# Body-powered finger prosthesis: middle and ring finger pair, left hand

**Who and why**
- For people who lost these two fingers but kept short, moving stumps. They want to grip again without batteries.
- We sell through prosthetic clinics and build each pair to a cast of the hand.

**The hand (reference cast)**
- Stumps: 21 mm wide, 20 mm high, ending 44 mm ahead of the wearer's knuckles.
- Stump centre lines: 24 mm apart, 5° splayed.
- Wrist: about 170 mm round.

**Goals**
- The stump's own movement both closes and opens the finger.
- Straight to closed, the fingertip turns at least 220° for at most 40° of stump bend.
- Each finger follows its stump at least 15° away from the other; the fingers never catch.
- Straight fingertips lie 85 to 115 mm ahead of the wearer's knuckle. The clinic can lengthen each finger by at least 8 mm.
- Ahead of the middle joint, at most 15 mm wide.
- At most 150 g for the pair, with all that holds it on.
- Palm left free to feel: apart from the wrist, nothing reaches more than 40 mm in from the little-finger edge.
- Put on with the other hand alone; girth adjusts by at least 20 mm.

**Loads and duty**
- 1 kg on each fingertip, all day.
- Short hard pushes of 90 N from each stump, also both at once, leave nothing bent.

**Environment and standards**
- Sweat, soap and daily hand washing.
- Skin contact assessed to ISO 10993-1.
- Clinics replace worn parts with small hand tools.

**Business**
- 150 pairs a year.
- Premium product: fit and function come before cost, but tooling must pay at this volume.
- We have a general workshop for metal, plastics, textiles and printing, with the usual outside suppliers for casting, moulding, sheet work, heat treatment, finishing and catalogue hardware.

# The design

## What the stump has to give

The wearer supplies about 30° of movement and a short push. The finger must turn that into more than 220° at the tip, and must be driven both ways. The load cases are:

- 10 N (1 kg) on a straight tip, the worst lever for the stump.
- 90 N from the stump while the curled finger grips something, the hard case for the structure.

Along a finger, x points to the tip and z to the back of the hand, from an origin at the web.

## Choosing the layout

| Question | Chosen | Alternative | Why it loses |
|---|---|---|---|
| Drive | Two crossed bars and a link | Cable with return spring | A cable only pulls, so every grip also works against the spring |
| Bar pattern | Crossed | Equal parallel bars | The middle segment stays parallel to the hand and never curls |
| Stump holder | Ring that swings on the bar | Cup fixed to the bar | The bar turns 72° while the stump turns 32°; a fixed cup would twist 40° on the skin |
| Bars | Both on the outer side of each stump | One on each side | Two 22.6 mm rings at 24 mm spacing leave under 2 mm between them; the upper rod alone is 3.5 mm wide |
| Anchor | Stiff frame on the back of the hand | Fabric glove | The finger puts a tipping moment of 1.4 N m on its mount, which cloth can't carry |

## The curl

The upper bar runs from a high rear pivot (3.5, 4.5) to a low main pivot. The lower bar runs from a low rear pivot (0, -4.5) to a high one on the middle segment. With 72° at the knuckle, the middle joint turns 92°. A link between the upper bar's nose and the pivot head adds 83° at the end joint. The sum is 247°.

The rear pivots sit at the web, about 20 mm ahead of the wearer's knuckle, because there is no room beside the knuckle itself. The ring therefore slides about 2.7 mm along the stump during a curl, and it swings on a screw above the stump. Its 10 mm wide crown lets a lifted stump open the finger.

The price is the lever. At straight, the longer middle finger's tip moves 112 mm per radian at the knuckle, so 10 N needs 1.12 N m. The stump has a lever of 14.2 mm, so it must push with 79 N, before friction.

## The hard grip

At 60° of knuckle bend, 90 N on a 19.3 mm lever gives about 40 N at the tip (90 × 19.3 / 43). Together these load the swivel with 90 × 39.5 + 40 × 27 = 4.6 N m, and I size for that. Near full curl the tip force rises to about 70 N and the moment to 90 × 40 + 70 × 45 = 6.8 N m.

- **Swivel post.** 6.46 mm diameter with an M3 hole, section modulus 25 mm³: about 185 MPa at 60° and about 270 MPa near full curl. 6061-T6 would be at its yield there, so the post is of 7075-T6, which yields at about 500 MPa. Two acetal washers, 13 mm across, take the moment as a couple. The cap covers the upper one fully.
- **Knuckle.** The stump's line lies 14.2 mm beside the upper bar and twists it. The rod is therefore rectangular, 3.5 × 4 mm, and its 3 mm pin turns in two bronze bushes, 5.8 mm apart between centres.
- **Upper front bar.** It passes down beside the stump, under its end and up to a central nose. The leg is only 1.9 mm thick beside the ring, so it is made broad in side view. I estimate about 550 MPa here, still to be tested, which rules out soft stainless.
- **Stops.** The rear bar's eye has a heel and a lug that meet the fork's floor at 0 and 72°. A pin in the frame limits the spread to 1° inward and 19° outward.

## Keeping the joint under 15 mm

The middle joint stacks up from the centre: a 3.6 mm nose, two 0.3 mm bush flanges, then the pivot block. The block is 3.1 mm thick on each side, which gives the joint screw enough thread in one of them. That makes 10.5 mm over the bosses, and a clear sleeve brings it to 13.4 mm. The sleeve carries no load; two steel keys in the block do.

## Length in the clinic

Both bars telescope, with a dog-point set screw in one of three holes 2.9 mm apart. Both must be set by the same step, or the middle segment is thrown out of line. The tip has a second hole, 2.4 mm on. In all that gives 5.8 + 2.4 = 8.2 mm; holes 2.5 mm apart would give only 7.4 mm. At the longest setting the upper rod still sits 5.2 mm deep in its sleeve and the lower one 4.7 mm, which the strength test must cover.

## Holding on to the hand

A grip presses the front of the frame onto the hand and lifts its tail, which the wrist band holds down. The frame is 3 mm sheet with two flanks rolled down 28°, so it bears across the knuckles. Its foam pad, 2.5 mm thick, runs on unbroken under the post flanges. A narrow spring clip rounds the little-finger edge and reaches 31 mm over the palm. The band buttons onto a headed stud, with five holes at 7 mm pitch.

## Materials and processes at 150 pairs

No piece repeats often enough to pay for a mould or die, so the pieces we make are cut from stock or printed, and a few are rolled. Most inside corners in milled pieces are a little over the radius of a 2, 3, 4 or 6 mm cutter.

| Pieces | Material | Process |
|---|---|---|
| Frame | 6061-T6 | Laser, rolled, spot-faced, anodised |
| Brackets, bars, stump rings | Stainless 420, bought pre-hardened | Milled, passivated |
| Pivot block, inner section, pivot head | Stainless 316 | Milled, passivated |
| Link | Stainless 316 | Laser, reamed |
| Pivot screws | Stainless 420 | Turned, hardened, ground |
| Pivot bushes | Phosphor bronze | Turned |
| Thrust washers | Acetal | Turned |
| Swivel posts | 7075-T6 | Turned, anodised |
| Swivel caps, band keeper | 6061-T6 | Laser, anodised |
| Joint covers, buckle | 6061-T6 | Milled, anodised |
| Outer sections, fingertips | Copolyester, which bears soap and oil | Milled; tips polished |
| Stump cups | PA12 | Powder printed to the cast |
| Liners and pads | Foam | Cut from sheet |
| Palm clip | Spring steel 301 | Laser, rolled |
| Wrist band | Coated polyester webbing | Laser |

Dowels, set screws and small screws are bought. There are no cables or hoses.

## Assembly and service

1. Pin the pivot block into the lower bar's stirrup, and bond cup, ring and liners together.
2. Build the finger from the upper bar's nose forward: link, block, head, sleeve, inner section, tip.
3. Slide on the rear bars, pin them in the bracket and hang the ring on its screw.
4. Press posts and stop pins into the frame, bond on the pad, and fit the clip.
5. Set each finger on its post under one M3 screw, then add the band.

That M3 screw frees a whole finger for service. Tips, liners and covers come off or can be replaced on their own. All screws get removable threadlocker.

## Check against the brief

The model after this text has no lock at the knuckle; the buyer's answer on the 1 kg holds up its release.

- **Curl:** met, 247° for 32 to 33° of stump bend.
- **Closing and opening by the stump:** met in the linkage; friction to be tested.
- **Sideways:** met, 19°. That the fingers never catch isn't shown yet: clearance between inward-turned fingers is about 0.5 mm by estimate, to be tested once the tilt and play of both swivels have been taken off it.
- **Reach:** met, 99 mm from the knuckle and 107.5 mm at the longest setting.
- **Lengthening:** met, 5.8 + 2.4 = 8.2 mm, with a hexagon key and a small driver.
- **Width:** met, 13.4 mm.
- **Mass:** met by estimate. My budget was 110 g; the pieces add up to about 131 g.
- **Palm:** met, 31 mm.
- **Girth:** met, 28 mm between the end holes. One-handed fitting is to be tested.
- **1 kg per tip:** missed all day at a slight bend, where the stump must hold almost 79 N with only a short push to give; straight, the heel stop takes it. A lock at the knuckle would hold it but cost mass and free opening: does the buyer want one? Where it would sit and how the wearer would free it are still to be worked out. With the knuckle held by stop or lock, the load also tips the front of the frame off the hand, at straight by 10 N × 89 mm = 0.89 N m per finger about its post; the forces on clip, band and stumps must be calculated before release. Strength is to be tested over the whole load path. The post sees 56 MPa (1.4 N m / 25 mm³).
- **90 N per stump:** to be tested. With both at once a 2.5 mm frame would by estimate just begin to yield. At 3 mm it has (3 / 2.5)² = 1.44 times the bending strength, so it stays at 1 / 1.44 = 69% of yield, for about 5 g more. The posts reach 270 / 500 = 54% of theirs near full curl. One finger alone may still mark the edge of its post's seat, though the thicker sheet makes the seat 0.5 mm deeper; the pressure on the seats' edges must be worked out, the seats enlarged if it passes the frame's yield, and the result tested. The caps and their M3 screws hold the brackets down against the same moment and still need a sum of their own.
- **Washing:** to be tested. 420 resists sweat less well than 316, and 7075 less well than 6061; I chose both for their strength, so this stays open. If either corrodes in the test, its alloy or surface protection must change.
- **ISO 10993-1:** to be tested.
- **Service:** met with ready-pressed spares. Every screw takes a small driver or hexagon key, but worn bushes, thrust washers and dowels are pressed in and need a press. We therefore supply fingers and frames ready-pressed, which the clinic swaps by their screws: two for a finger, one of them the ring screw that moves the wearer's cup over, and six for a frame. They cost more than a bush.
- **Cost:** not costed; no piece needs a mould.

The weakest point in use is the short stump lever: a light 30 N push gives only about 4 N at a straight tip. The lower bar's inward crank also needs a test in the hard grip.

design.py (build123d, millimetres) builds the pieces and their assembly, and ends with product, the parts list, where each made piece names the folder of its shop programs. Its other words: bodies: what moves as one, the first standing still; joins: how the copies of a body hold; joints: a tree, each at 0 in the pose drawn; stops: copies that meet at the end of a range; loops: pins that close a linkage; order: each copy with the way it comes from, and how far; show: about six seconds of the product at work; stands: false if it is held, hung or bolted down; mounted: what a wall, door or bench holds; in_place: wound, tied or threaded where it sits; carries: the load of its use; yearly: how many are made in a year; spec: the ratings, loads, sizes and flows of such a product; drives: what moves each axis; tools: tool points with their payload. Part 1 of 2:

FILE: design.py
"""Body-powered prosthesis for the middle and ring fingers of a left hand, with its wrist anchor.

The stump presses a cup and ring, which swing on the upper bar, toward the palm. Two crossed bars turn the middle segment, and a link turns the tip.
Along a finger x points to the tip, y to the little finger and z to the back of the hand. Flat and round pieces are drawn on their own xy plane.
"""
import math

from build123d import *


# Fits and small threads
PIVOT, PIVOT_PLAY = 2.0, 0.03  # reamed pivot holes; the play comes off the screw
PRESS, PIN_PRESS = 0.03, 0.02  # a bush or post and a pin are this much over their holes
CLOSURE = 0.025  # a thin bush's bore closes by this much as it is pressed in, so it is reamed that much larger
DOWEL = PIVOT + PIN_PRESS  # bought over size, since no reamer is smaller than the pivot holes
ON_DOWEL = DOWEL + PIVOT_PLAY  # an eye that turns on one
SIDE_PLAY = 0.05  # each side of an eye in its fork
RUNNING = 0.05  # a spigot is this much under the bore that it slides in
M16, M2, M25, M3 = 1.6, 2.0, 2.5, 3.0
PITCH, FINE_PITCH = {M16: 0.35, M2: 0.4, M25: 0.45, M3: 0.5}, 0.35
M16_FREE, M16_LOOSE, RELIEF_WIDE = 1.7, 2, 0.4
TAPPED_WALL = RELIEF_WIDE + 2.7  # a joint screw engages a good diameter beyond its relief
SET_SCREW_LONG, DOG, DOG_LONG, DOG_DEEP, SETTINGS = 4, 1.5, 0.8, 0.7, (0, 2.9, 5.8)  # an ISO 4028 dog point stands in one of three holes
SET_SCREW_PROUD = SET_SCREW_LONG - DOG_DEEP
INSIDE, INSIDE_WIDE, INSIDE_DEEP, INSIDE_TALL = 1.1, 1.6, 2.1, 3.1  # inside corners, a little over the 2, 3, 4 and 6 mm cutters
LEAD_IN, DRILL_POINT = 0.2, 140
THROUGH = 40

# The linkage, as (x, z) with the finger straight
LOWER_PIVOT, UPPER_PIVOT = (0, -4.5), (3.5, 4.5)  # first segment: x from the lower pivot
FIRST_LONG, MIDDLE_LONG = {"Ring": 43.5, "Middle": 45.5}, 13.5
MAIN_PIVOT, STIRRUP_PIVOT, LINK_REAR = (0, -3), (-5, 3.5), (5, -2)  # middle segment: x from the main pivot
END_PIVOT, LINK_FRONT = (0, 1.5), (2.5, -3)  # end segment: x from the end pivot
LINK_RUN = (MIDDLE_LONG + LINK_FRONT[0] - LINK_REAR[0], LINK_FRONT[1] - LINK_REAR[1])
LINK_LONG = math.hypot(*LINK_RUN)
BEND = 72  # degrees at the knuckle; it turns the middle joint by 92 and the end joint by 83
SPREAD_IN, SPREAD_OUT = 1, 19  # toward the other finger, which lies close, and away from it
UPPER_Y, LOWER_Y, STUMP_Y = 12, 13.3, -2.2  # both bars run beside the stump
EYE_R, LINK_EYE_R = 2.2, 1.9

# The stump turns about the wearer's own knuckle, behind the bars' pivots, so its ring swings on a pivot above it
WEARER_KNUCKLE = {"Ring": (-20, 1), "Middle": (-18, 1)}
RING_PIVOT, RING_HANG = {"Ring": (16.5, 19), "Middle": (16, 19)}, 13.6  # the hang is from the pivot down to the stump's axis

# The frame on the back of the hand
SHEET, THIN_SHEET, FRAME_LOW, PAD = 3, 0.8, 13, 2.5
FRAME_TOP = FRAME_LOW + SHEET

# Base and bracket. The swivel stands on the frame, over the stump's centre line
SWIVEL_X, SWIVEL, SWIVEL_PLAY, SWIVEL_FLOAT = -13, 6.5, 0.04, 0.12
BASE_SEAT, BASE_FLANGE, BASE_FLANGE_THICK = 7, 9, 0.7
SPOT_FACE, SEAT_THICK = 10, 2.9  # the frame is spot-faced under each flange, so a thick sheet can't take up the swivel's float
BASE_LOW = FRAME_TOP - SEAT_THICK
THRUST, THRUST_BORE, THRUST_SPIGOT, THRUST_SPIGOT_LONG = 1, 6.6, 9, 1.4  # the bore allows for closing
PLATE_THICK, PLATE_R, PLATE_BACK, PLATE_WAIST = 3, 6.5, -7.5, (-11, 5.5)
PLATE_LOW = FRAME_TOP + THRUST
PLATE_TOP = PLATE_LOW + PLATE_THICK
CAP_BORE, CAP_THICK = 3.4, 2
STOP_R, STOP_TURN, STOP_NOTCH, STOP_SHORT_OF = 8.2, -70, 2 * INSIDE_WIDE, 0.2  # a pin, pressed wet into the frame, stands in a notch between two horns of the plate
HORN_AT, HORN_R, HORN_TURN = 7.7, 1.2, 22
KNUCKLE_PIN, KNUCKLE_PIN_LONG, SHORT_PIN_LONG, BUSH_OUTER, BUSH_PROUD = 3, 8, 6, 4, 0.1
UPPER_THICK, UPPER_EYE_R, CHEEK_R, FORK_DEEP, LOWER_THICK = 3.5, 2.8, 3.1, 3, 2.9
UPPER_GAP, LOWER_GAP = UPPER_THICK + 2 * (SIDE_PLAY + BUSH_PROUD), LOWER_THICK + 2 * SIDE_PLAY
BUSH_LONG = (KNUCKLE_PIN_LONG - UPPER_GAP) / 2 + BUSH_PROUD
BUSH_BORE = KNUCKLE_PIN + 0.005 + PIVOT_PLAY + CLOSURE  # the m6 pin is 0.005 over
SPINE_LAP = 0.5  # the spine reaches this far behind the inner cheek
BRACKET_IN, SPINE_IN, BRACKET_OUT = UPPER_Y - KNUCKLE_PIN_LONG / 2, UPPER_Y - UPPER_GAP / 2 - SPINE_LAP, UPPER_Y + KNUCKLE_PIN_LONG / 2
FORK_FLOOR = UPPER_PIVOT[0] - FORK_DEEP
SPINE_FRONT, SPINE_BACK, SPINE_KNEE, SPINE_HOLLOW, CHEEK_SPAN = -1, -4.5, (-1.6, 5), (1.7, -0.8), (1, 8)
UPPER_FORK_END, LOWER_FORK_END = -0.9, -2  # the centres of the forks' round ends

# Rear bars and the telescoping joints
SLIDE_HIGH, SLIDE_NOSE, SLEEVE_WALL = 4, 0.6, 0.8  # the upper rod is square-edged, since the stump twists it
HEEL, LUG = (3, 4.6), (2.6, 4.2)  # where the two stops of the upper eye meet the fork's floor, above and below the pivot
ROD, SLEEVE_WIDE = 2.6, 3.8
SLEEVE_BOSS = ROD / 2 + SET_SCREW_PROUD
LOWER_SHOULDER, LOWER_SLEEVE_END, LOWER_BORE_DEEP, LOWER_SET_X = 4.5, 17, 11, 14.6

# Upper front bar: a sleeve, a post for the ring, and a horseshoe that passes under the stump's end to a nose with eye and fork
UPPER_SLEEVE, UPPER_SET_X = (9, 20), 11.1
SLEEVE_ROOM = (UPPER_THICK + 2 * SIDE_PLAY, SLIDE_HIGH + 2 * SIDE_PLAY)
SLEEVE_LOW, SLEEVE_TOP = (UPPER_PIVOT[1] + way * (SLEEVE_ROOM[1] / 2 + SLEEVE_WALL) for way in (-1, 1))
SLEEVE_OUT, UPPER_BOSS_TOP = UPPER_Y + SLEEVE_ROOM[0] / 2 + SLEEVE_WALL, UPPER_PIVOT[1] + SLIDE_HIGH / 2 + SET_SCREW_PROUD
LEG_IN, LEG_OUT, LEG_BACK, LEG_KNEE, POST_OUT, BOSS_END, ARM_R = 9.3, 11.2, 13.5, -7.5, 11.6, 13.2, 2
CROSS_X, CROSS_THICK, CROSS_LOW = {"Ring": 26.3, "Middle": 29}, 2.8, -14.4  # deep, since a closed grip twists it
CUP_SWING = {"Ring": 29.6, "Middle": 30.5}  # the horseshoe is hollowed to this radius about the ring's pivot
GUARD_LOW, GUARD_TOP = -13.2, -11.7
GUARD_IN, GUARD_OUT = ((26.3, -3.8, 4), (23.8, -8.3, 5), (20, -10.8, 0.6)), ((20.8, -12.1, 0.6), (25, -9.4, 6), (28, -4.8, 2))  # the far horn of the horseshoe
NOSE_THICK, NOSE_EYE_R, NOSE_BELLY = 3.6, 2.4, (-5, -6)  # x from the main pivot
NOSE_KNEE = {"Ring": (38.7, -1), "Middle": (39.7, -1)}
LINK_THICK, LINK_WAIST, LINK_SLOT, NOSE_SLOT_X = 1.5, 2.4, 1.7, 2.3
LINK_PIN_LONG = NOSE_THICK - 0.1  # shorter than both forks, which pass 0.25 or more clear of the walls beside them

# Stump ring, cups and liners, about the stump's axis
RING_WIDE, RING_HALF, RING_WALL, RING_BLEND, RING_LUG, RING_LUG_ROOT = 4.5, 10.5, 0.8, 4, 4, 0.8  # the maker picks the bore to suit the cast
CROWN_WIDE, CROWN_FLARE, CROWN_LINER, CROWN_TURN = 10, (3, 7.5), 1, 80  # the ring widens over the stump, which lifts it to open the finger
RING_SIDE_PLAY = 0.1
SWING_AHEAD, SWING_BACK = 45, {"Ring": 30, "Middle": 29}  # until the lug meets a peg on the arm, and the ring the bracket
PEG_R, PEG_HIGH, PEG_LEVER = 0.7, 1.5, 1.2
LINER, BED_R, BED_THICK, CUP_SKIN, CUP_RIM, GLUE = 1.5, 12, 0.9, 0.8, 0.9, 0.1  # the fitter follows a stump that swells or shrinks with thinner or thicker liners
SEAT_R = BED_R + BED_THICK + GLUE
CUPS = {"Ring": (-12, 6.5, -12, 7.5), "Middle": (-12, 8, -10, 10)}  # rear, tip, far side and near side
CUP_SHOULDER, CUP_TONGUE = 3.5, 7

# Lower front bar with its stirrup, along the line between its pivots
BAR_LOW, BAR_TOP, SPIGOT = -ROD / 2, 1.4, (6.5, 17.3)
STIRRUP_ARM, STIRRUP_EAR_R, STIRRUP_PIN_LONG, STIRRUP_HOLE_DEEP = 1.6, 1.9, 12, 12.5
BRIDGE_X, BRIDGE_CHAMFER, CRANK_R = (-5.3, -2.3), 2.6, 7
CRANK_OUT, CRANK_IN = (8, -3.3), (-5.5, -2, 7.6)  # where the bar's two edges turn inward

# Pivot block
CENTRING_BUSH, CENTRING_FLANGE, CENTRING_FLANGE_THICK, CENTRING_LONG = 3, 4.4, 0.3, 1.7
CENTRING_BORE = PIVOT + CLOSURE
BLOCK_IN, BLOCK_WALL = NOSE_THICK / 2 + CENTRING_FLANGE_THICK + SIDE_PLAY, 1.6
BLOCK_OUT, BLOCK_BOSS = BLOCK_IN + BLOCK_WALL, BLOCK_IN + TAPPED_WALL
STIRRUP_IN = BLOCK_OUT + 2 * SIDE_PLAY
STIRRUP_OUT = STIRRUP_IN + STIRRUP_ARM
ROOF_LOW, ROOF_ROUND = 4.7, 1.5
ROOF_TOP = ROOF_LOW + M16
BLOCK_EAR_R, BLOCK_EYE_R, BLOCK_HOLLOW, BLOCK_FRONT, TONGUE_WIDE, TONGUE_END, TONGUE_ROOT_R = 2, 2.3, (-2.3, 2), 5, 3.8, 8.6, 1
ROOF_SCREWS = (STIRRUP_PIVOT[0], 6.8)
KEY_Z, KEY_WIDE, KEY_BACK, KEY_PLAY = END_PIVOT[1], 3.6, -1.2, 0.02  # each wall has a keyway for the inner section, in line with the end pivot
LIP_BACK, LIP_LOW, LIP_TOP = -2.1, -1.5, 4.5

# Outer and inner middle sections and the joint covers
SHELL_WIDE, SHELL_LOW, SHELL_TOP, SHELL_R, SHELL_FLOOR, SHELL_ROOM_R = 13.4, -6.5, 7.7, 3.5, 1.2, 2.1
SHELL_BACK, SHELL_FRONT, SHELL_CUT = STIRRUP_PIVOT[0] - BLOCK_EAR_R, 9.1, (1.6, 4)
HEAD_THICK = 4
CHEEK_IN = HEAD_THICK / 2 + SIDE_PLAY
INNER_IN, INNER_OUT = BLOCK_OUT + KEY_PLAY, CHEEK_IN + TAPPED_WALL
SHELL_ROOM_HALF = BLOCK_BOSS + 2 * SIDE_PLAY
COLLAR_BACK, COLLAR_ROOF_END, COLLAR_FRONT, COLLAR_LOW, COLLAR_TOP, COLLAR_NOTCH, COLLAR_CHIN = 10.1, 13.7, 15.8, -1.2, 7.2, 4.1, 2.5
LOCK_X, COLLAR_SCREW_X = 2.9, 11.8
COVER_R, COVER_FLAT_R, COVER_DROP, COVER_TAB, COVER_RIM, COVER_STEP = 5.3, 2.3, 1.8, 0.5, 0.4, 2.1

# Pivot head and fingertip
HUB_R, BLADE_LOW, BLADE_TOP, BLADE_END, BLADE_ROUND, BLADE_ROUND_X, BLADE_WINDOW, HEAD_SLOT_Z = 2, -0.2, 2.4, 15.8, 1, 5.6, (4.3, 5.6), -0.8
TIP_HOLES, TIP_SEAT_Z, TIP_SEAT, SOCKET_END = (11.3, 13.7), 3.8, 3.5, 16.2  # the second hole sets the tip longer
SOCKET_LOW = BLADE_LOW - 2 * SIDE_PLAY
TIP_ROWS = (  # x, width, palm side, nail side; the pad slopes so that it clears the horseshoe at full bend, also when set long
    (6.3, 12.2, -4.7, 6.3), (7, 12.2, -4.7, 6.3), (9, 12.1, -4.6, 6.2), (11.7, 11.8, -4.1, 6.1), (14.3, 11.4, -3.2, 5.9), (16.7, 10.7, -2.2, 5.6),
    (18.8, 9.5, -1.2, 5.2), (20.4, 7.9, -0.3, 4.7), (21.5, 5.8, 0.5, 4.1), (22.1, 3.4, 1.2, 3.4), (22.3, 1, 1.9, 2.7))
TIP_PAD_X, _, TIP_PAD_Z, _ = TIP_ROWS[5]  # where the tip presses
TIP_BEVEL_Z, TIP_BEVEL = -1, 30  # the crease on the palm side starts at this height on the rim

# Pivot screws, as (diameter, depth below the head) of each step
SCREW_HEAD, SCREW_HEAD_HIGH, SCREW_CROWN, SCREW_KEY, SCREW_KEY_DEEP = 4, 0.8, 0.3, 1.3, 0.9
RING_PIN, RING_PILOT, RING_TAP_DEEP, RING_DRILL_DEEP = 2.5, 3, 6.2, 7
RING_SHOULDER = RING_LUG + 2 * RING_SIDE_PLAY + RING_PILOT
JOINT_SCREW = ((2.05, RELIEF_WIDE), (M25, TAPPED_WALL), (PIVOT - PIVOT_PLAY, BLOCK_BOSS + BLOCK_OUT))  # the thread is under the head, and the pin runs on into the far wall
RING_SCREW = ((RING_PIN - PIVOT_PLAY, RING_SHOULDER), (1.5, RING_SHOULDER + RELIEF_WIDE), (M2, RING_SHOULDER + RELIEF_WIDE + M2))  # the shoulder is piloted in the arm

# The hand: x and y from the middle of the wrist, and degrees toward the thumb
WRIST_HEIGHT = 28.2
FINGERS = {"Ring": (99.2, -20.4, 14.5), "Middle": (94.1, -47.4, 19.5)}  # where the first segment begins
SIDE = {"Ring": 1, "Middle": -1}  # each finger's bars run on the side away from the other
FRAME_EAR_R, FRAME_TAIL, FRAME_TAIL_SPAN, FRAME_WAIST = 7.5, 3.2, (-14.5, 3), ((10, -14.5), (8, -3))
FLANK_R, FLANK_TURN, FLANK_CORNER = 24, 28, 3  # a flank is rolled down on each side of the crown, so the frame bears across all four knuckles
THUMB_FLANK, THUMB_FLANK_SPAN, THUMB_FLANK_FLAT = (78.7, -50.5, 22), (2, 18), 3
EDGE_FLANK_Y, EDGE_FLANK_SPAN, EDGE_FLANK_FLAT = -30.5, (-6, 10), 9
GUSSET_BACK, GUSSET_FRONT, GUSSET_WIDE, GUSSET_R = 10, 6, 2, 6  # both edges of a flank sweep into the crown, so that no corner notches it
WING_SPAN, WING_Y, WING_R, WING_TURN, WING_FLAT, WING_CORNER, WING_ROOT_Y = (22.8, 27.8), 8.2, 23, 78, 3.5, 2, -1
CLIP_AT, CLIP_WIDE, CLIP_R, CLIP_REACH, CLIP_CORNER, CLIP_PAD, CLIP_PAD_TAB = (72.9, 22.1, 5), 7.6, 12, 31, 2.5, 2, 5
CLIP_SCREWS = (2, 6.5)  # along the flat of the flank

# The band lies on the widening heel of the hand, so its two sides curve about axes of their own
BAND_WIDE, BAND_THICK, BAND_LAP, BAND_ANGLE, PALM_SIDE = 17, 2, 0.05, 31, -27
EDGE_AXIS, EDGE_OUT, EDGE_R = 8, 5.3, (FRAME_TOP - PALM_SIDE) / 2
THUMB_AXIS, THUMB_OUT, THUMB_R, THUMB_TURN = 48, 17, 13.5, 120
BUCKLE_FLAT, TAIL_TURN = 18, 90
BAND_HOLE, SLIT, SLIT_LONG, BAND_PITCH, BAND_HOLES = 2.5, 0.5, 2, 7, range(-1, 4)  # the slit lets the stud's head through
TAIL_TAPER = (1, 1, 1, 1, 0.97, 0.85, 0.55)
KEEPER_SCREWS, KEEPER_WIDE, KEEPER_THICK = (-11, -2), 7, 1.5
BUCKLE_LONG, BUCKLE_GAP, BUCKLE_RAIL, BUCKLE_BAR, BUCKLE_SEAT, BUCKLE_PLATE, BUCKLE_CORNER = 20, 18.6, 1.6, 2.2, 4.4, 1.5, 2.5
BUCKLE_CLEAR, BUCKLE_EDGE = 2 * BAND_THICK + 1.5, 0.5  # the tail slips freely under the bars
STUD, STUD_HIGH, STUD_HEAD, STUD_HEAD_HIGH = 2.4, 2 * BAND_THICK + 0.2, 3.2, 1


class Wrap(tuple):
    """(x, y, r): a circle that an outline wraps round; a negative r makes it a hollow."""


def outline(plane, *nodes):
    """A face bounded counterclockwise by corners (x, y), rounded corners (x, y, r) and wrapped circles."""
    centres = [Vector(n[0], n[1]) for n in nodes]
    radii = [n[2] if isinstance(n, Wrap) else 0 for n in nodes]
    ways = []
    for k in range(len(nodes)):
        run = centres[k] - centres[k - 1]
        ways.append(run.normalized().rotate(Axis.Z, -math.degrees(math.asin((radii[k] - radii[k - 1]) / run.length))))
    turns = []
    for node, centre, r, come, go in zip(nodes, centres, radii, ways, ways[1:] + ways[:1]):
        if r:
            turns.append((centre + come.rotate(Axis.Z, -90) * r, centre + go.rotate(Axis.Z, -90) * r, come))
        else:
            lead = (node[2] if len(node) > 2 else 0) * math.tan(math.radians(come.get_angle(go)) / 2)
            turns.append((centre - come * lead, centre + go * lead, come))
    with BuildSketch(plane) as face:
        with BuildLine():
            for before, (start, end, way) in zip(turns[-1:] + turns, turns):
                if (start - before[1]).length > 1e-4:
                    Line(before[1], start)
                if (end - start).length > 1e-4:
                    TangentArc(start, end, tangent=way)
        make_face()
    return face.sketch


def bore(mouth, way, d, depth=THROUGH, point=False, lead_in=0):
    """Cuts a hole into the piece that is being built; a blind one may end in the drill's point."""
    r, plane = d / 2, Plane(mouth, z_dir=way)
    rim = [(r + lead_in, 0), (r, lead_in)] if lead_in else [(r, 0)]
    section = outline(plane * Plane.XZ.location, (0, 0), *rim, (r, depth), (0, depth + point * r / math.tan(math.radians(DRILL_POINT / 2))))
    revolve(section, Axis(mouth, way), mode=Mode.SUBTRACT)


def bore_across(at, d, y=THROUGH / 2, way=-1, **more):
    """A hole across the finger at (x, z), from the face at y."""
    bore((at[0], y, at[1]), (0, way, 0), d, **more)


def bore_down(x, y, d, z=THROUGH / 2, **more):
    bore((x, y, z), (0, 0, -1), d, **more)


def cut_box(x=(-THROUGH, 2 * THROUGH), y=(-THROUGH, THROUGH), z=(-THROUGH, THROUGH)):
    with Locations((min(x), min(y), min(z))):
        Box(*(abs(b - a) for a, b in (x, y, z)), align=Align.MIN, mode=Mode.SUBTRACT)


def round_long_edge(y, z, r, up=1):
    """Rounds the upper or lower edge that runs along the finger at y and z."""
    inward = y - math.copysign(r, y)
    with BuildSketch(Plane.YZ) as corner:
        with Locations(((y + inward) / 2, z - up * r / 2)):
            Rectangle(r, r)
        with Locations((inward, z - up * r)):
            Circle(r, mode=Mode.SUBTRACT)
    return corner.sketch


def turned(*corners):
    """A round piece from its section, as (diameter, z) counterclockwise."""
    with BuildPart() as part:
        revolve(outline(Plane.XZ, *((d / 2, z) for d, z in corners)), Axis.Z)
    return part.part


def rolled(plane, centre, inner, thick, start, turn):
    """The section of a rolled bend; angles count from the plane's first axis."""
    with BuildSketch(plane) as section:
        with BuildLine():
            inside, outside = (CenterArc(centre, r, start, turn) for r in (inner, inner + thick))
            Line(inside @ 0, outside @ 0)
            Line(inside @ 1, outside @ 1)
        make_face()
    return section.sketch


def radial(plan, r, levels):
    """A wedge through a plan that lies r from the x axis. Its walls point at the axis, as the cut edges of a rolled sheet do."""
    return loft([scale(plan, (1, abs(z) / r, 1), about=(0, 0, 0), mode=Mode.PRIVATE).moved(Pos(0, 0, z)) for z in levels], ruled=True, mode=Mode.PRIVATE)


def shifted(point, x):
    return (point[0] + x, point[1])


def on_hand(x, y, angle):
    return Pos(x, y) * Rot(0, 0, -angle)


def spot(place, x, y):
    return tuple((place * Pos(x, y)).position)[:2]


def swivel(finger):
    """The place on the hand of a finger's swivel."""
    return on_hand(*FINGERS[finger]) * Pos(SWIVEL_X, SIDE[finger] * STUMP_Y)


def stump_slope(finger, bend):
    """Degrees that the stump is lifted when the first segment is bent so far."""
    pivot = Vector(UPPER_PIVOT) + (Vector(RING_PIVOT[finger]) - Vector(UPPER_PIVOT)).rotate(Axis.Z, -bend)
    run = pivot - Vector(WEARER_KNUCKLE[finger])
    return math.degrees(math.atan2(run.Y, run.X) - math.asin(RING_HANG / run.length))


def lower_run(finger):
    """From the lower pivot to the stirrup's."""
    return Vector(shifted(STIRRUP_PIVOT, FIRST_LONG[finger])) - Vector(LOWER_PIVOT)


# ---------------------------------------------------------------- knuckle

BASE_HIGH = PLATE_TOP + THRUST + SWIVEL_FLOAT - BASE_LOW
NOTCH_TURN = STOP_TURN + (SPREAD_IN - SPREAD_OUT) / 2


def about_swivel(r, turn):
    return tuple(Vector(SWIVEL_X, STUMP_Y) + Vector(r, 0).rotate(Axis.Z, turn))[:2]


def stop_pin(finger):
    """Its place on the hand."""
    x, y = about_swivel(STOP_R, STOP_TURN)
    return spot(on_hand(*FINGERS[finger]), x, SIDE[finger] * y)


def base_section():
    seat, journal, low = BASE_SEAT + PRESS, SWIVEL - SWIVEL_PLAY, -BASE_FLANGE_THICK
    return [(BASE_FLANGE, low), (BASE_FLANGE, 0), (seat, 0), (seat, SEAT_THICK - 1.5 * LEAD_IN), (seat - LEAD_IN, SEAT_THICK - LEAD_IN / 2), (journal, SEAT_THICK - LEAD_IN / 2),
            (journal, BASE_HIGH - LEAD_IN), (journal - 2 * LEAD_IN, BASE_HIGH)]


def make_knuckle_base():
    """A post for the bracket, of a stronger alloy than the frame's, pressed up through the frame as far as its flange, wet with sealant"""
    return turned((M3, -BASE_FLANGE_THICK), *base_section(), (M3, BASE_HIGH))


def make_swivel_washer():
    """A cap on the post. It covers the whole thrust washer, since it holds the plate down against the finger's leverage"""
    with BuildPart() as cap:
        Cylinder(PLATE_R, CAP_THICK, align=(Align.CENTER, Align.CENTER, Align.MIN))
        Hole(CAP_BORE / 2)
    return cap.part


def make_thrust_washer():
    """One on each face of the bracket's plate. Its spigot lines the bore, so no metal rubs on post, frame or cap"""
    return turned((THRUST_BORE, -THRUST), *bush_section(THRUST_SPIGOT, THRUST_SPIGOT_LONG, 2 * PLATE_R, THRUST), (THRUST_BORE, THRUST_SPIGOT_LONG))


def bracket_side():
    """A slim spine, which slants down the web between the fingers to the two forks."""
    return outline(Plane.XZ, Wrap((*LOWER_PIVOT, EYE_R)), (*SPINE_HOLLOW, INSIDE_TALL), Wrap((*UPPER_PIVOT, CHEEK_R)),
                   (FORK_FLOOR, UPPER_PIVOT[1] + HEEL[1] + 0.5, INSIDE_TALL), (SPINE_FRONT, PLATE_LOW, INSIDE_TALL), (SPINE_FRONT, PLATE_TOP),
                   (PLATE_BACK, PLATE_TOP), (PLATE_BACK, PLATE_LOW), (SPINE_BACK, PLATE_LOW, INSIDE_TALL), (*SPINE_KNEE, 10))


def bracket_plan():
    """The plate. The stop pin meets the ends of its notch at full spread."""
    disc, horns = Wrap((SWIVEL_X, STUMP_Y, PLATE_R)), [Wrap((*about_swivel(HORN_AT, NOTCH_TURN + way * HORN_TURN), HORN_R)) for way in (-1, 1)]
    turn = SPREAD_IN + SPREAD_OUT - math.degrees((STOP_NOTCH - DOWEL) / STOP_R)
    with BuildSketch() as plan:
        add(outline(Plane.XY, disc, *horns, (*about_swivel(PLATE_R + 0.3, -10), 8), (SPINE_FRONT, SPINE_IN - 0.5, 1), (SPINE_FRONT, BRACKET_OUT),
                    (SPINE_BACK - 1, BRACKET_OUT, 1), (*PLATE_WAIST, INSIDE_TALL)))
        with Locations((SWIVEL_X, STUMP_Y)):
            SlotArc(Edge.make_circle(STOP_R, start_angle=NOTCH_TURN - turn / 2, end_angle=NOTCH_TURN + turn / 2), STOP_NOTCH, mode=Mode.SUBTRACT)
    return plan.sketch


def bracket(finger):
    """A plate that swivels on the base, and a spine with a fork for each bar. The floor of the upper fork stops the finger both ways."""
    with BuildPart() as part:
        extrude(bracket_side().moved(Pos(0, BRACKET_OUT)), BRACKET_OUT - BRACKET_IN, dir=(0, -1, 0))
        cut_box(y=(0, SPINE_IN), z=(-THROUGH, CHEEK_SPAN[0]))
        cut_box(y=(0, SPINE_IN), z=(CHEEK_SPAN[1], THROUGH))
        cut_box(x=(-THROUGH, SPINE_FRONT), z=(PLATE_LOW, THROUGH))
        extrude(bracket_plan().moved(Pos(0, 0, PLATE_LOW)), PLATE_THICK)
        with BuildSketch():
            with Locations((SPINE_BACK, 0)):
                Rectangle(THROUGH, THROUGH, align=(Align.MAX, Align.MIN))
            add(bracket_plan(), mode=Mode.SUBTRACT)
        extrude(amount=PLATE_LOW, mode=Mode.SUBTRACT)
        for floor, y, end, gap, way in ((FORK_FLOOR, UPPER_Y, UPPER_FORK_END, UPPER_GAP, 1), (-THROUGH / 2, LOWER_Y, LOWER_FORK_END, LOWER_GAP, -1)):
            with BuildSketch(Plane.YZ.offset(floor)):
                with Locations((y, end + way * THROUGH / 2)):
                    SlotCenterToCenter(THROUGH, gap, rotation=90)
            extrude(amount=THROUGH, mode=Mode.SUBTRACT)
        bore_across(UPPER_PIVOT, BUSH_OUTER, y=BRACKET_IN, way=1, lead_in=LEAD_IN)
        bore_across(UPPER_PIVOT, BUSH_OUTER, y=BRACKET_OUT, depth=1, lead_in=LEAD_IN)
        bore_across(LOWER_PIVOT, PIVOT, y=BRACKET_OUT, lead_in=LEAD_IN)
        bore_down(SWIVEL_X, STUMP_Y, THRUST_SPIGOT, z=PLATE_TOP, lead_in=LEAD_IN)
        if SIDE[finger] < 0:
            mirror(about=Plane.XZ, mode=Mode.REPLACE)
    return part.part


def make_ring_bracket():
    return bracket("Ring")


def make_middle_bracket():
    return bracket("Middle")


def bush_section(outer, long, flange=0, thick=0):
    """The outside of a bush, from its flange or outer end at z = 0 to the end that leads in."""
    seat = outer + PRESS
    return [(flange, -thick), (flange, 0)] * bool(flange) + [(seat, 0), (seat, long - LEAD_IN), (seat - LEAD_IN, long)]


def make_knuckle_bush():
    """One in each cheek of the upper fork. It stands a little proud inside, as the eye's thrust face"""
    return turned((BUSH_BORE, 0), *bush_section(BUSH_OUTER, BUSH_LONG), (BUSH_BORE, BUSH_LONG))


# ---------------------------------------------------------------- first segment

def make_upper_rear_bar():
    """An eye and a rod. Its heel meets the fork's floor when the finger is straight, and the lug under it at full bend."""
    half, end = SLIDE_HIGH / 2, UPPER_SLEEVE[1] - UPPER_PIVOT[0]
    root, tip = (tuple(Vector(-FORK_DEEP, -z).rotate(Axis.Z, BEND))[:2] for z in LUG)
    with BuildPart() as bar:
        extrude(outline(Plane.XZ, Wrap((0, 0, UPPER_EYE_R)), root, (*tip, 0.3), (tip[0] + 0.8, -half, INSIDE), (end, -half, SLIDE_NOSE), (end, half, SLIDE_NOSE),
                        (UPPER_EYE_R + 0.7, half, 3), (1.2 - FORK_DEEP, HEEL[1], 0.8), (-FORK_DEEP, HEEL[1], 0.3), (-FORK_DEEP, HEEL[0])), UPPER_THICK / 2, both=True)
        for way in (1, -1):
            bore_across((0, 0), KNUCKLE_PIN - PIN_PRESS, y=way * UPPER_THICK / 2, way=-way, lead_in=LEAD_IN)
        for setting in SETTINGS:
            bore_down(UPPER_SET_X - UPPER_PIVOT[0] + setting, 0, DOG, z=half, depth=DOG_DEEP)
    return bar.part


def make_lower_rear_bar():
    """An eye and a sleeve. The front bar is slim, so it slides in this bar and not over it"""
    half = SLEEVE_WIDE / 2
    with BuildPart() as bar:
        extrude(outline(Plane.XZ, Wrap((0, 0, EYE_R)), (LOWER_SET_X - 4.8, -half, INSIDE_DEEP), (LOWER_SET_X - 2.4, -SLEEVE_BOSS, 1),
                        (LOWER_SLEEVE_END, -SLEEVE_BOSS, 0.5), (LOWER_SLEEVE_END, half, 0.3)), half, both=True)
        for way in (1, -1):
            cut_box((-THROUGH, LOWER_SHOULDER), (way * LOWER_THICK / 2, way * THROUGH))
        bore_across((0, 0), ON_DOWEL, y=LOWER_THICK / 2, lead_in=LEAD_IN)
        bore((LOWER_SLEEVE_END, 0, 0), (-1, 0, 0), ROD, LOWER_BORE_DEEP, point=True, lead_in=LEAD_IN)
        bore((LOWER_SET_X, 0, -SLEEVE_BOSS), (0, 0, 1), M25, SLEEVE_BOSS)
    return bar.part


def peg(finger):
    """The stop on the end of the arm. The front of the ring's lug meets it."""
    off = Vector(RING_WIDE / 2 + PEG_R, -PEG_LEVER).rotate(Axis.Z, stump_slope(finger, 0) + SWING_AHEAD)
    return tuple(Vector(RING_PIVOT[finger]) + off)[:2]


def arm_side(finger):
    return outline(Plane.XZ, Wrap((*RING_PIVOT[finger], ARM_R)), Wrap((*peg(finger), PEG_R)))


def leg_side(finger):
    """Sleeve, post and leg seen from the side. The leg is slim from above, so it is broad here, and broadest at its root."""
    (start, end), cross, pivot = UPPER_SLEEVE, CROSS_X[finger], RING_PIVOT[finger]
    front = cross + CROSS_THICK
    return outline(Plane.XZ, (start, SLEEVE_LOW, 0.5), (LEG_BACK, SLEEVE_LOW, INSIDE_DEEP), (cross - 2, CROSS_LOW, 4), (front, CROSS_LOW, 2.6), (front, LEG_KNEE, 4),
                   (end, SLEEVE_TOP, 6), Wrap((*peg(finger), PEG_R)), Wrap((*pivot, ARM_R)), (pivot[0] - ARM_R, UPPER_BOSS_TOP, INSIDE_WIDE), (start, UPPER_BOSS_TOP, 1))


def over_sleeve():
    """What is cut away outside the post: all that stands over the sleeve but the set screw's boss."""
    return outline(Plane.XZ, (0, UPPER_BOSS_TOP), (BOSS_END, UPPER_BOSS_TOP), (BOSS_END, SLEEVE_TOP, INSIDE_DEEP), (THROUGH, SLEEVE_TOP), (THROUGH, THROUGH), (0, THROUGH))


def nose_side(finger):
    """Horseshoe and nose seen from the side. They fill the room between the swing of the cup and the curled fingertip."""
    back, cross, long, pivot = GUARD_IN[-1][0] - 0.5, CROSS_X[finger], FIRST_LONG[finger], RING_PIVOT[finger]
    return outline(Plane.XZ, (back, GUARD_LOW), (cross - 3, GUARD_LOW, INSIDE_TALL), (cross - 0.8, CROSS_LOW, 1.5), (cross + CROSS_THICK / 2, CROSS_LOW, 2),
                   (*shifted(NOSE_BELLY, long), INSIDE_TALL), Wrap((*shifted(MAIN_PIVOT, long), NOSE_EYE_R)), Wrap((*shifted(LINK_REAR, long), LINK_EYE_R)),
                   (*NOSE_KNEE[finger], 4), Wrap((*pivot, -CUP_SWING[finger])), (back, pivot[1] - CUP_SWING[finger]))


def upper_bar_plan(finger):
    """The upper front bar seen from the back of the hand."""
    (start, end), cross, half = UPPER_SLEEVE, CROSS_X[finger], NOSE_THICK / 2
    tip, front = FIRST_LONG[finger] + LINK_REAR[0] + LINK_EYE_R, cross + CROSS_THICK
    return outline(Plane.XY, (tip, -half), (tip, half), (front, half, INSIDE_DEEP), (front, LEG_OUT, INSIDE_DEEP + 0.5), (end, LEG_OUT), (end, SLEEVE_OUT), (start, SLEEVE_OUT),
                   (start, LEG_IN), (cross, LEG_IN, INSIDE_DEEP), (cross, half - 1, 3), *GUARD_IN, *GUARD_OUT, (front + 0.6, -half, INSIDE_DEEP))


ARM_END = STUMP_Y + RING_LUG / 2 + RING_SIDE_PLAY


def upper_front_bar(finger):
    long, pivot = FIRST_LONG[finger], RING_PIVOT[finger]
    with BuildPart() as bar:
        extrude(leg_side(finger).moved(Pos(0, LEG_IN)), THROUGH, dir=(0, 1, 0))
        extrude(nose_side(finger).moved(Pos(0, LEG_IN)), THROUGH, dir=(0, -1, 0))
        extrude(upper_bar_plan(finger), THROUGH, both=True, mode=Mode.INTERSECT)
        cut_box(y=(LEG_OUT, THROUGH), z=(-THROUGH, SLEEVE_LOW))
        for beyond in ((-THROUGH, GUARD_LOW), (GUARD_TOP, THROUGH)):
            cut_box(y=(-THROUGH, -NOSE_THICK / 2), z=beyond)
        extrude(over_sleeve().moved(Pos(0, POST_OUT)), THROUGH, dir=(0, 1, 0), mode=Mode.SUBTRACT)
        extrude(arm_side(finger).moved(Pos(0, LEG_IN)), LEG_IN - ARM_END, dir=(0, -1, 0))
        with BuildSketch(Plane.XZ.offset(-ARM_END)):
            with Locations(peg(finger)):
                Circle(PEG_R)
        extrude(amount=PEG_HIGH)
        bore_across(pivot, RING_PIN, y=ARM_END, way=1, depth=RING_PILOT, lead_in=LEAD_IN)
        bore_across(pivot, M2, y=ARM_END, way=1, depth=RING_TAP_DEEP)
        bore_across(pivot, M2 - PITCH[M2], y=ARM_END, way=1, depth=RING_DRILL_DEEP, point=True)
        cut_box((long + NOSE_SLOT_X, 2 * THROUGH), (-LINK_SLOT / 2, LINK_SLOT / 2))
        for at, d in ((MAIN_PIVOT, CENTRING_BUSH), (LINK_REAR, PIVOT)):
            bore_across(shifted(at, long), d, y=-NOSE_THICK / 2, way=1, lead_in=LEAD_IN)
        with Locations((UPPER_SLEEVE[0], UPPER_Y, UPPER_PIVOT[1])):
            Box(CROSS_X[finger] - UPPER_SLEEVE[0], *SLEEVE_ROOM, align=(Align.MIN, Align.CENTER, Align.CENTER), mode=Mode.SUBTRACT)
        bore_down(UPPER_SET_X, UPPER_Y, M25, z=UPPER_BOSS_TOP, depth=UPPER_BOSS_TOP - UPPER_PIVOT[1])
        if SIDE[finger] < 0:
            mirror(about=Plane.XZ, mode=Mode.REPLACE)
    return bar.part


def make_ring_upper_bar():
    return upper_front_bar("Ring")


def make_middle_upper_bar():
    return upper_front_bar("Middle")


def make_centring_bush():
    """One from each side in the eye of the nose. Its flange centres the pivot block"""
    return turned((CENTRING_BORE, -CENTRING_FLANGE_THICK), *bush_section(CENTRING_BUSH, CENTRING_LONG, CENTRING_FLANGE, CENTRING_FLANGE_THICK), (CENTRING_BORE, CENTRING_LONG))


def ring_bore(grown=0):
    """Round over the stump, and deeper under it for cup and liner."""
    half, seat = RING_HALF + grown, SEAT_R + grown
    with BuildSketch() as section:
        Circle(seat)
        Rectangle(2 * half, 2 * seat, align=(Align.CENTER, Align.MAX), mode=Mode.INTERSECT)
        fillet([v for v in section.vertices() if v.Y < -1 and abs(v.X) > half - 0.01], RING_BLEND + grown)
        Circle(half)
    return section.sketch


def ring_side():
    """The band flares to the crown, from which the lug rises."""
    band, crown, top, (low, high) = RING_WIDE / 2, CROWN_WIDE / 2, RING_HALF + RING_WALL, CROWN_FLARE
    front = [(band, -THROUGH), (band, low, INSIDE_TALL), (crown, high, 2), (crown, top), (band, top)]
    return outline(Plane.XZ, *front, Wrap((0, RING_HANG, band)), *((-x, *more) for x, *more in front[::-1]))


def make_stump_ring():
    """It hangs by a lug from the arm of the upper bar, and so stays square to the stump. Tumbling rounds its edges"""
    with BuildPart() as ring:
        with BuildSketch(Plane.YZ) as section:
            add(ring_bore(RING_WALL))
            Rectangle(RING_LUG, RING_HANG + RING_WIDE, align=(Align.CENTER, Align.MIN))
            fillet([v for v in section.vertices() if abs(abs(v.X) - RING_LUG / 2) < 0.01 and 0 < v.Y < RING_HANG], RING_LUG_ROOT)
            add(ring_bore(), mode=Mode.SUBTRACT)
        extrude(amount=CROWN_WIDE, both=True)
        extrude(ring_side(), THROUGH, both=True, mode=Mode.INTERSECT)
        bore_across((0, RING_HANG), RING_PIN, y=-RING_LUG / 2, way=1, lead_in=LEAD_IN)
    return ring.part


def make_crown_liner():
    """Foam under the ring's crown"""
    with BuildPart() as foam:
        extrude(rolled(Plane.YZ, (0, 0), RING_HALF - CROWN_LINER, CROWN_LINER, 90 - CROWN_TURN / 2, CROWN_TURN), CROWN_WIDE / 2, both=True)
    return foam.part


def cup_plan(finger):
    """A spade, as it lies on the plane that touches the cup's bed."""
    rear, tip, far, near = CUPS[finger]
    middle = (far + near) / 4
    nodes = [(rear, far, 4), (CUP_SHOULDER, far, 5), (tip, middle - CUP_TONGUE / 2, 2), (tip, middle + CUP_TONGUE / 2, 2), (CUP_SHOULDER, near, 5), (rear, near, 4)]
    return outline(Plane.XY, *[(x, SIDE[finger] * y, r) for x, y, r in nodes][::SIDE[finger]])


def trough(finger, *section):
    """A shell under the stump from its section, as (x, radius). Its edges stand square to it."""
    with BuildPart() as shell:
        revolve(outline(Plane.XY, *section), Axis.X, -180)
        add(radial(cup_plan(finger), BED_R, (-BED_R / 2, -2 * BED_R)), mode=Mode.INTERSECT)
    return shell.part


def stump_cup(finger):
    """A spoon with one unbroken bed, which passes through the ring and rests on it. The ring is bonded in a pocket under the bed."""
    (rear, tip, _, _), half = CUPS[finger], RING_WIDE / 2
    under, over = BED_R + BED_THICK, SEAT_R + RING_WALL + GLUE
    return trough(finger, (rear - 1, BED_R), (tip + 1, BED_R), (tip + 1, under), (-half, under), (-half, over), (half, over), (half, over + CUP_SKIN, 0.5),
                  (-half - 2, over + CUP_SKIN, 15), (rear - 1, BED_R + CUP_RIM))


def make_ring_cup():
    return stump_cup("Ring")


def make_middle_cup():
    return stump_cup("Middle")


def liner(finger):
    """Foam over the whole bed of the cup"""
    rear, tip, _, _ = CUPS[finger]
    return trough(finger, (rear - 1, BED_R - LINER), (tip + 1, BED_R - LINER), (tip + 1, BED_R), (rear - 1, BED_R))


def make_ring_liner():
    return liner("Ring")


def make_middle_liner():
    return liner("Middle")


def lower_bar_plan(finger):
    """The bar runs beside the stump and turns inward to a stirrup, which straddles the pivot block."""
    long, (back, front), inner, outer = lower_run(finger).length, BRIDGE_X, LOWER_Y - ROD / 2, LOWER_Y + ROD / 2
    tip = long + STIRRUP_EAR_R
    return outline(Plane.XY, (tip, -STIRRUP_OUT), (tip, -STIRRUP_IN), (long + front, -STIRRUP_IN), (long + front, STIRRUP_IN), (tip, STIRRUP_IN),
                   (tip, CRANK_OUT[0], 4), (long + CRANK_OUT[1], outer, CRANK_R), (SPIGOT[1], outer), (SPIGOT[1], inner), (long + CRANK_IN[0], inner, 4),
                   (long + CRANK_IN[1], CRANK_IN[2], INSIDE_WIDE), (long + back, STIRRUP_IN + 0.7, 1.5), (long + back, BRIDGE_CHAMFER - STIRRUP_OUT, 1.5),
                   (long + back + BRIDGE_CHAMFER, -STIRRUP_OUT, 1))


def lower_bar_side(finger):
    long = lower_run(finger).length
    return outline(Plane.XZ, (SPIGOT[1], BAR_LOW), (long + BRIDGE_X[1] - 0.4, BAR_LOW, INSIDE_DEEP), Wrap((long, 0, STIRRUP_EAR_R)), (long + BRIDGE_X[0], BAR_TOP), (SPIGOT[1], BAR_TOP))


def lower_front_bar(finger):
    """Bar and stirrup are one piece, straight from pivot to pivot as seen from the side."""
    spigot = ROD - RUNNING
    with BuildPart() as bar:
        extrude(lower_bar_plan(finger), THROUGH, both=True)
        extrude(lower_bar_side(finger), THROUGH, both=True, mode=Mode.INTERSECT)
        with BuildSketch(Plane.YZ.offset(SPIGOT[0])):
            with Locations((LOWER_Y, 0)):
                Circle(spigot / 2)
        extrude(amount=SPIGOT[1] - SPIGOT[0])
        chamfer(bar.edges().group_by(Axis.X)[0], LEAD_IN)
        bore_across((lower_run(finger).length, 0), ON_DOWEL, y=-STIRRUP_OUT, way=1, depth=STIRRUP_HOLE_DEEP, point=True, lead_in=LEAD_IN)
        for setting in SETTINGS:
            bore((LOWER_SET_X - setting, LOWER_Y, BAR_LOW), (0, 0, 1), DOG, DOG_DEEP)
        if SIDE[finger] < 0:
            mirror(about=Plane.XZ, mode=Mode.REPLACE)
    return bar.part


def make_ring_lower_bar():
    return lower_front_bar("Ring")


def make_middle_lower_bar():
    return lower_front_bar("Middle")


# ---------------------------------------------------------------- middle segment

def keyway():
    low, top = (KEY_Z + way * (KEY_WIDE / 2 + KEY_PLAY) for way in (-1, 1))
    return outline(Plane.XZ, (KEY_BACK, low, INSIDE), (THROUGH, low), (THROUGH, top), (KEY_BACK, top, INSIDE))


def lips():
    """The pad on each wall of the block, round the keyway and the main pivot."""
    return outline(Plane.XZ, (LIP_BACK, LIP_TOP, 0.5), Wrap((*MAIN_PIVOT, BLOCK_EYE_R)), (BLOCK_EYE_R, LIP_LOW, INSIDE), (BLOCK_FRONT, LIP_LOW, 0.5), (BLOCK_FRONT, LIP_TOP))


def make_pivot_block():
    """Two walls under a roof. The hollow in their rear edge lets the stirrup's bridge swing by, and their keyways carry the inner section."""
    x, z = STIRRUP_PIVOT
    with BuildPart() as block:
        extrude(outline(Plane.XZ, (SHELL_BACK, ROOF_TOP, 0.4), Wrap((x, z, BLOCK_EAR_R)), (*BLOCK_HOLLOW, INSIDE_WIDE), Wrap((*MAIN_PIVOT, BLOCK_EYE_R)),
                        (BLOCK_EYE_R, LIP_LOW, INSIDE), (BLOCK_FRONT, LIP_LOW, 0.5), (BLOCK_FRONT, ROOF_LOW), (TONGUE_END, ROOF_LOW), (TONGUE_END, ROOF_TOP)), BLOCK_OUT, both=True)
        for way in (1, -1):
            extrude(round_long_edge(way * BLOCK_OUT, ROOF_TOP, ROOF_ROUND), THROUGH, both=True, mode=Mode.SUBTRACT)
            flank = [(BLOCK_FRONT, way * TONGUE_WIDE / 2, TONGUE_ROOT_R), (THROUGH, way * TONGUE_WIDE / 2), (THROUGH, way * THROUGH), (BLOCK_FRONT, way * THROUGH)]
            extrude(outline(Plane.XY, *flank[::way]), THROUGH, both=True, mode=Mode.SUBTRACT)
        extrude(lips(), BLOCK_BOSS, both=True)
        cut_box(y=(-BLOCK_IN, BLOCK_IN), z=(-THROUGH, ROOF_LOW))
        for way in (1, -1):
            extrude(keyway().moved(Pos(0, way * BLOCK_OUT)), THROUGH, dir=(0, way, 0), mode=Mode.SUBTRACT)
            bore_across(STIRRUP_PIVOT, PIVOT, y=way * BLOCK_OUT, way=-way, lead_in=LEAD_IN)
        cut_box(y=(-THROUGH, -BLOCK_OUT), z=(-THROUGH, LIP_LOW))
        bore_across(MAIN_PIVOT, PIVOT)
        bore_across(MAIN_PIVOT, M25, y=BLOCK_BOSS, depth=BLOCK_BOSS)
        bore_across((LOCK_X, KEY_Z), M16)
        for screw in ROOF_SCREWS:
            bore_down(screw, 0, M16)
    return block.part

def make_outer_section():
    """A clear sleeve that only gives the segment its shape. It is cut back on a slant so that the finger can bend, and notched for the lock screws."""
    room_low = SHELL_LOW + SHELL_FLOOR
    with BuildPart() as shell:
        with BuildSketch(Plane.YZ.offset(SHELL_BACK)):
            with Locations((0, (SHELL_LOW + SHELL_TOP) / 2)):
                RectangleRounded(SHELL_WIDE, SHELL_TOP - SHELL_LOW, SHELL_R)
            with Locations((0, (room_low + ROOF_TOP) / 2)):
                RectangleRounded(2 * SHELL_ROOM_HALF, ROOF_TOP - room_low, SHELL_ROOM_R, mode=Mode.SUBTRACT)
        extrude(amount=SHELL_FRONT - SHELL_BACK)
        extrude(outline(Plane.XZ, (-THROUGH, SHELL_LOW), (SHELL_CUT[1], SHELL_LOW), (SHELL_CUT[0], ROOF_TOP, INSIDE_WIDE), (-THROUGH, ROOF_TOP)),
                THROUGH, both=True, mode=Mode.SUBTRACT)
        with BuildSketch(Plane.XZ):
            with Locations((LOCK_X - THROUGH / 2, KEY_Z)):
                SlotCenterToCenter(THROUGH, 2 * INSIDE_WIDE)
        extrude(amount=THROUGH, both=True, mode=Mode.SUBTRACT)
        for screw in ROOF_SCREWS:
            bore_down(screw, 0, M16_FREE, z=SHELL_TOP, depth=SHELL_TOP)
    return shell.part


def make_inner_section():
    """Two keys that slide in the block's keyways and are screwed to it, joined at the front by a collar whose cheeks centre the head."""
    end, low, top, nose = shifted(END_PIVOT, MIDDLE_LONG), KEY_Z - KEY_WIDE / 2, KEY_Z + KEY_WIDE / 2, INSIDE + 0.1
    with BuildPart() as inner:
        extrude(outline(Plane.XZ, (KEY_BACK, low, nose), (COLLAR_BACK - 1, low, INSIDE_DEEP), (COLLAR_BACK + 1, COLLAR_LOW, 2), (COLLAR_FRONT, COLLAR_LOW, COLLAR_CHIN),
                        (COLLAR_FRONT, COLLAR_NOTCH - 0.6, 1.5), (COLLAR_ROOF_END, COLLAR_NOTCH, INSIDE), (COLLAR_ROOF_END, COLLAR_TOP), (COLLAR_BACK, COLLAR_TOP),
                        (COLLAR_BACK, top, INSIDE), (KEY_BACK, top, nose)), INNER_OUT, both=True)
        cut_box(y=(-CHEEK_IN, CHEEK_IN), z=(-THROUGH, ROOF_LOW))
        extrude(outline(Plane.XY, (-THROUGH, -INNER_IN), (COLLAR_BACK, -INNER_IN, INSIDE_WIDE), (COLLAR_BACK, INNER_IN, INSIDE_WIDE), (-THROUGH, INNER_IN)),
                THROUGH, both=True, mode=Mode.SUBTRACT)
        for way in (1, -1):
            cut_box(y=(way * BLOCK_OUT, way * THROUGH), z=(COLLAR_NOTCH, THROUGH))
            extrude(round_long_edge(way * BLOCK_OUT, COLLAR_TOP, ROOF_ROUND), THROUGH, both=True, mode=Mode.SUBTRACT)
        bore_across((LOCK_X, KEY_Z), M16_FREE)
        bore_across(end, PIVOT)
        bore_across(end, M25, y=INNER_OUT, depth=INNER_OUT)
        bore_down(COLLAR_SCREW_X, 0, M16)
    return inner.part


def make_joint_cover():
    """A dome over a knuckle, toward -x. Its tab lies on the roof that it is screwed to."""
    with BuildPart() as cover:
        with BuildSketch(Plane.XZ):
            with BuildLine():
                Polyline((COVER_FLAT_R, COVER_TAB), (0, COVER_TAB), (0, -COVER_DROP), (COVER_R, -COVER_DROP), (COVER_R, COVER_RIM - COVER_DROP))
                TangentArc((COVER_FLAT_R, COVER_TAB), (COVER_R, COVER_RIM - COVER_DROP), tangent=(1, 0))
            make_face()
        revolve(axis=Axis.Z)
        cut_box(x=(-COVER_STEP, THROUGH), z=(-THROUGH, 0))
        extrude(outline(Plane.XY, (-THROUGH, -COVER_R), (-COVER_STEP, -COVER_R), (-COVER_STEP, -COVER_FLAT_R - 1.2), Wrap((0, 0, COVER_FLAT_R)),
                        (-COVER_STEP, COVER_FLAT_R + 1.2), (-COVER_STEP, COVER_R), (-THROUGH, COVER_R)), THROUGH, both=True, mode=Mode.INTERSECT)
        bore_down(0, 0, M16_FREE)
    return cover.part


def make_link():
    waist = LINK_WAIST / 2
    with BuildPart() as link:
        extrude(outline(Plane.XY, Wrap((0, 0, LINK_EYE_R)), (LINK_LONG / 2, -waist, 15), Wrap((LINK_LONG, 0, LINK_EYE_R)), (LINK_LONG / 2, waist, 15)), LINK_THICK)
        for x in (0, LINK_LONG):
            bore_down(x, 0, ON_DOWEL)
    return link.part


# ---------------------------------------------------------------- end segment

def make_pivot_head():
    """A hub, a narrower fork for the link under it, and a blade with a window, to which the fingertip is screwed."""
    with BuildPart() as head:
        extrude(outline(Plane.XZ, Wrap((*END_PIVOT, HUB_R)), Wrap((*LINK_FRONT, LINK_EYE_R)), (LINK_FRONT[0] + LINK_EYE_R, BLADE_LOW, INSIDE),
                        (BLADE_END, BLADE_LOW, 0.5), (BLADE_END, BLADE_TOP, 0.5), (HUB_R + 1, BLADE_TOP, INSIDE_WIDE)), HEAD_THICK / 2, both=True)
        cut_box(y=(-LINK_SLOT / 2, LINK_SLOT / 2), z=(-THROUGH, HEAD_SLOT_Z))
        with BuildSketch(Plane.XY):
            with Locations((sum(BLADE_WINDOW) / 2, 0)):
                SlotCenterToCenter(BLADE_WINDOW[1] - BLADE_WINDOW[0], LINK_SLOT)
        extrude(amount=THROUGH, both=True, mode=Mode.SUBTRACT)
        for way in (1, -1):
            for z, up in ((BLADE_TOP, 1), (BLADE_LOW, -1)):
                edge = round_long_edge(way * HEAD_THICK / 2, z, BLADE_ROUND, up)
                extrude(edge.moved(Pos(BLADE_ROUND_X, 0, 0)), BLADE_END, dir=(1, 0, 0), mode=Mode.SUBTRACT)
            cut_box(y=(way * NOSE_THICK / 2, way * THROUGH), z=(-THROUGH, HEAD_SLOT_Z))
        for pivot, thick in ((END_PIVOT, HEAD_THICK), (LINK_FRONT, NOSE_THICK)):
            bore_across(pivot, PIVOT, y=thick / 2, lead_in=LEAD_IN)
        for x in TIP_HOLES:
            bore_down(x, 0, M16)
    return head.part


def make_fingertip():
    rim = TIP_ROWS[0][0]
    with BuildPart() as tip:
        for x, wide, palm, nail in TIP_ROWS:
            with BuildSketch(Plane.YZ.offset(x)):
                with Locations((0, (palm + nail) / 2)):
                    Ellipse(wide / 2, (nail - palm) / 2 - 0.001)
        loft()
        crease = (rim, TIP_BEVEL_Z), (rim, -THROUGH), (rim + (THROUGH + TIP_BEVEL_Z) * math.tan(math.radians(TIP_BEVEL)), -THROUGH)
        extrude(outline(Plane.XZ, *crease), THROUGH, both=True, mode=Mode.SUBTRACT)
        with BuildSketch(Plane.YZ.offset(SOCKET_END)):
            with Locations((0, (SOCKET_LOW + BLADE_TOP) / 2)):
                RectangleRounded(HEAD_THICK + 2 * SIDE_PLAY, BLADE_TOP - SOCKET_LOW, BLADE_ROUND)
        extrude(amount=-SOCKET_END, mode=Mode.SUBTRACT)
        bore((TIP_HOLES[0], 0, 0), (0, 0, 1), M16_FREE)
        bore((TIP_HOLES[0], 0, TIP_SEAT_Z), (0, 0, 1), TIP_SEAT)
    return tip.part


def pivot_screw(steps):
    tops, (d, long) = [0, *(depth for _, depth in steps)], steps[-1]
    shank = [(across, -z) for (across, low), top in zip(steps, tops) for z in (top, low)][:-1]
    section = [(0, SCREW_HEAD_HIGH), (SCREW_HEAD - 2 * SCREW_CROWN, SCREW_HEAD_HIGH), (SCREW_HEAD, SCREW_HEAD_HIGH - SCREW_CROWN), (SCREW_HEAD, 0),
               *shank, (d, LEAD_IN - long), (d - 2 * LEAD_IN, -long), (0, -long)]
    with BuildPart() as screw:
        add(turned(*section[::-1]))
        bore_down(0, 0, SCREW_KEY, z=SCREW_HEAD_HIGH, depth=SCREW_KEY_DEEP + 0.05, point=True)
        with BuildSketch(Plane.XY.offset(SCREW_HEAD_HIGH)):
            RegularPolygon(SCREW_KEY / 2 + 0.01, 6, major_radius=False)  # a socket for the hexagon key
        extrude(amount=-SCREW_KEY_DEEP, mode=Mode.SUBTRACT)
    return screw.part


def make_joint_screw():
    """Its head seats on the tapped wall, so the joint stays free."""
    return pivot_screw(JOINT_SCREW)


def make_ring_screw():
    """Its shoulder bottoms in the arm, so the ring stays free."""
    return pivot_screw(RING_SCREW)


# ---------------------------------------------------------------- anchor

EDGE = on_hand(0, 0, EDGE_AXIS)  # x along the axis that wing and band curve about, y outward
CLIP = on_hand(*CLIP_AT)
KEEPER = on_hand(0, 0, BAND_ANGLE)
KEEPER_HOLES = [spot(KEEPER, 0, y) for y in KEEPER_SCREWS]
THUMB_SIDE, EDGE_FLANK, WING = on_hand(*THUMB_FLANK) * Rot(0, 0, 180), CLIP * Pos(0, EDGE_FLANK_Y), EDGE * Pos(0, WING_Y)
GUSSETS = (  # the flank, and x along it of its edge and of the gusset's tip
    (THUMB_SIDE, THUMB_FLANK_SPAN[1], THUMB_FLANK_SPAN[1] + GUSSET_BACK), (THUMB_SIDE, THUMB_FLANK_SPAN[0], THUMB_FLANK_SPAN[0] - GUSSET_FRONT),
    (EDGE_FLANK, EDGE_FLANK_SPAN[1], EDGE_FLANK_SPAN[1] + GUSSET_FRONT), (EDGE_FLANK, EDGE_FLANK_SPAN[0], EDGE_FLANK_SPAN[0] - GUSSET_BACK))
TABS = (  # the place where the roll starts, with y outward; span, outer radius, turn, and the flat beyond it with its corners
    (THUMB_SIDE, THUMB_FLANK_SPAN, FLANK_R, FLANK_TURN, THUMB_FLANK_FLAT, FLANK_CORNER),
    (EDGE_FLANK, EDGE_FLANK_SPAN, FLANK_R, FLANK_TURN, EDGE_FLANK_FLAT, FLANK_CORNER),
    (WING, WING_SPAN, WING_R, WING_TURN, WING_FLAT, WING_CORNER))
CLIP_SEAT = EDGE_FLANK * Pos(0, 0, FRAME_TOP - FLANK_R) * Rot(-FLANK_TURN, 0, 0) * Pos(0, 0, FLANK_R)  # the top of the flat of the flank
CLIP_TURN, CLIP_TONGUE = 180 - FLANK_TURN, CLIP_REACH - CLIP_R - THIN_SHEET
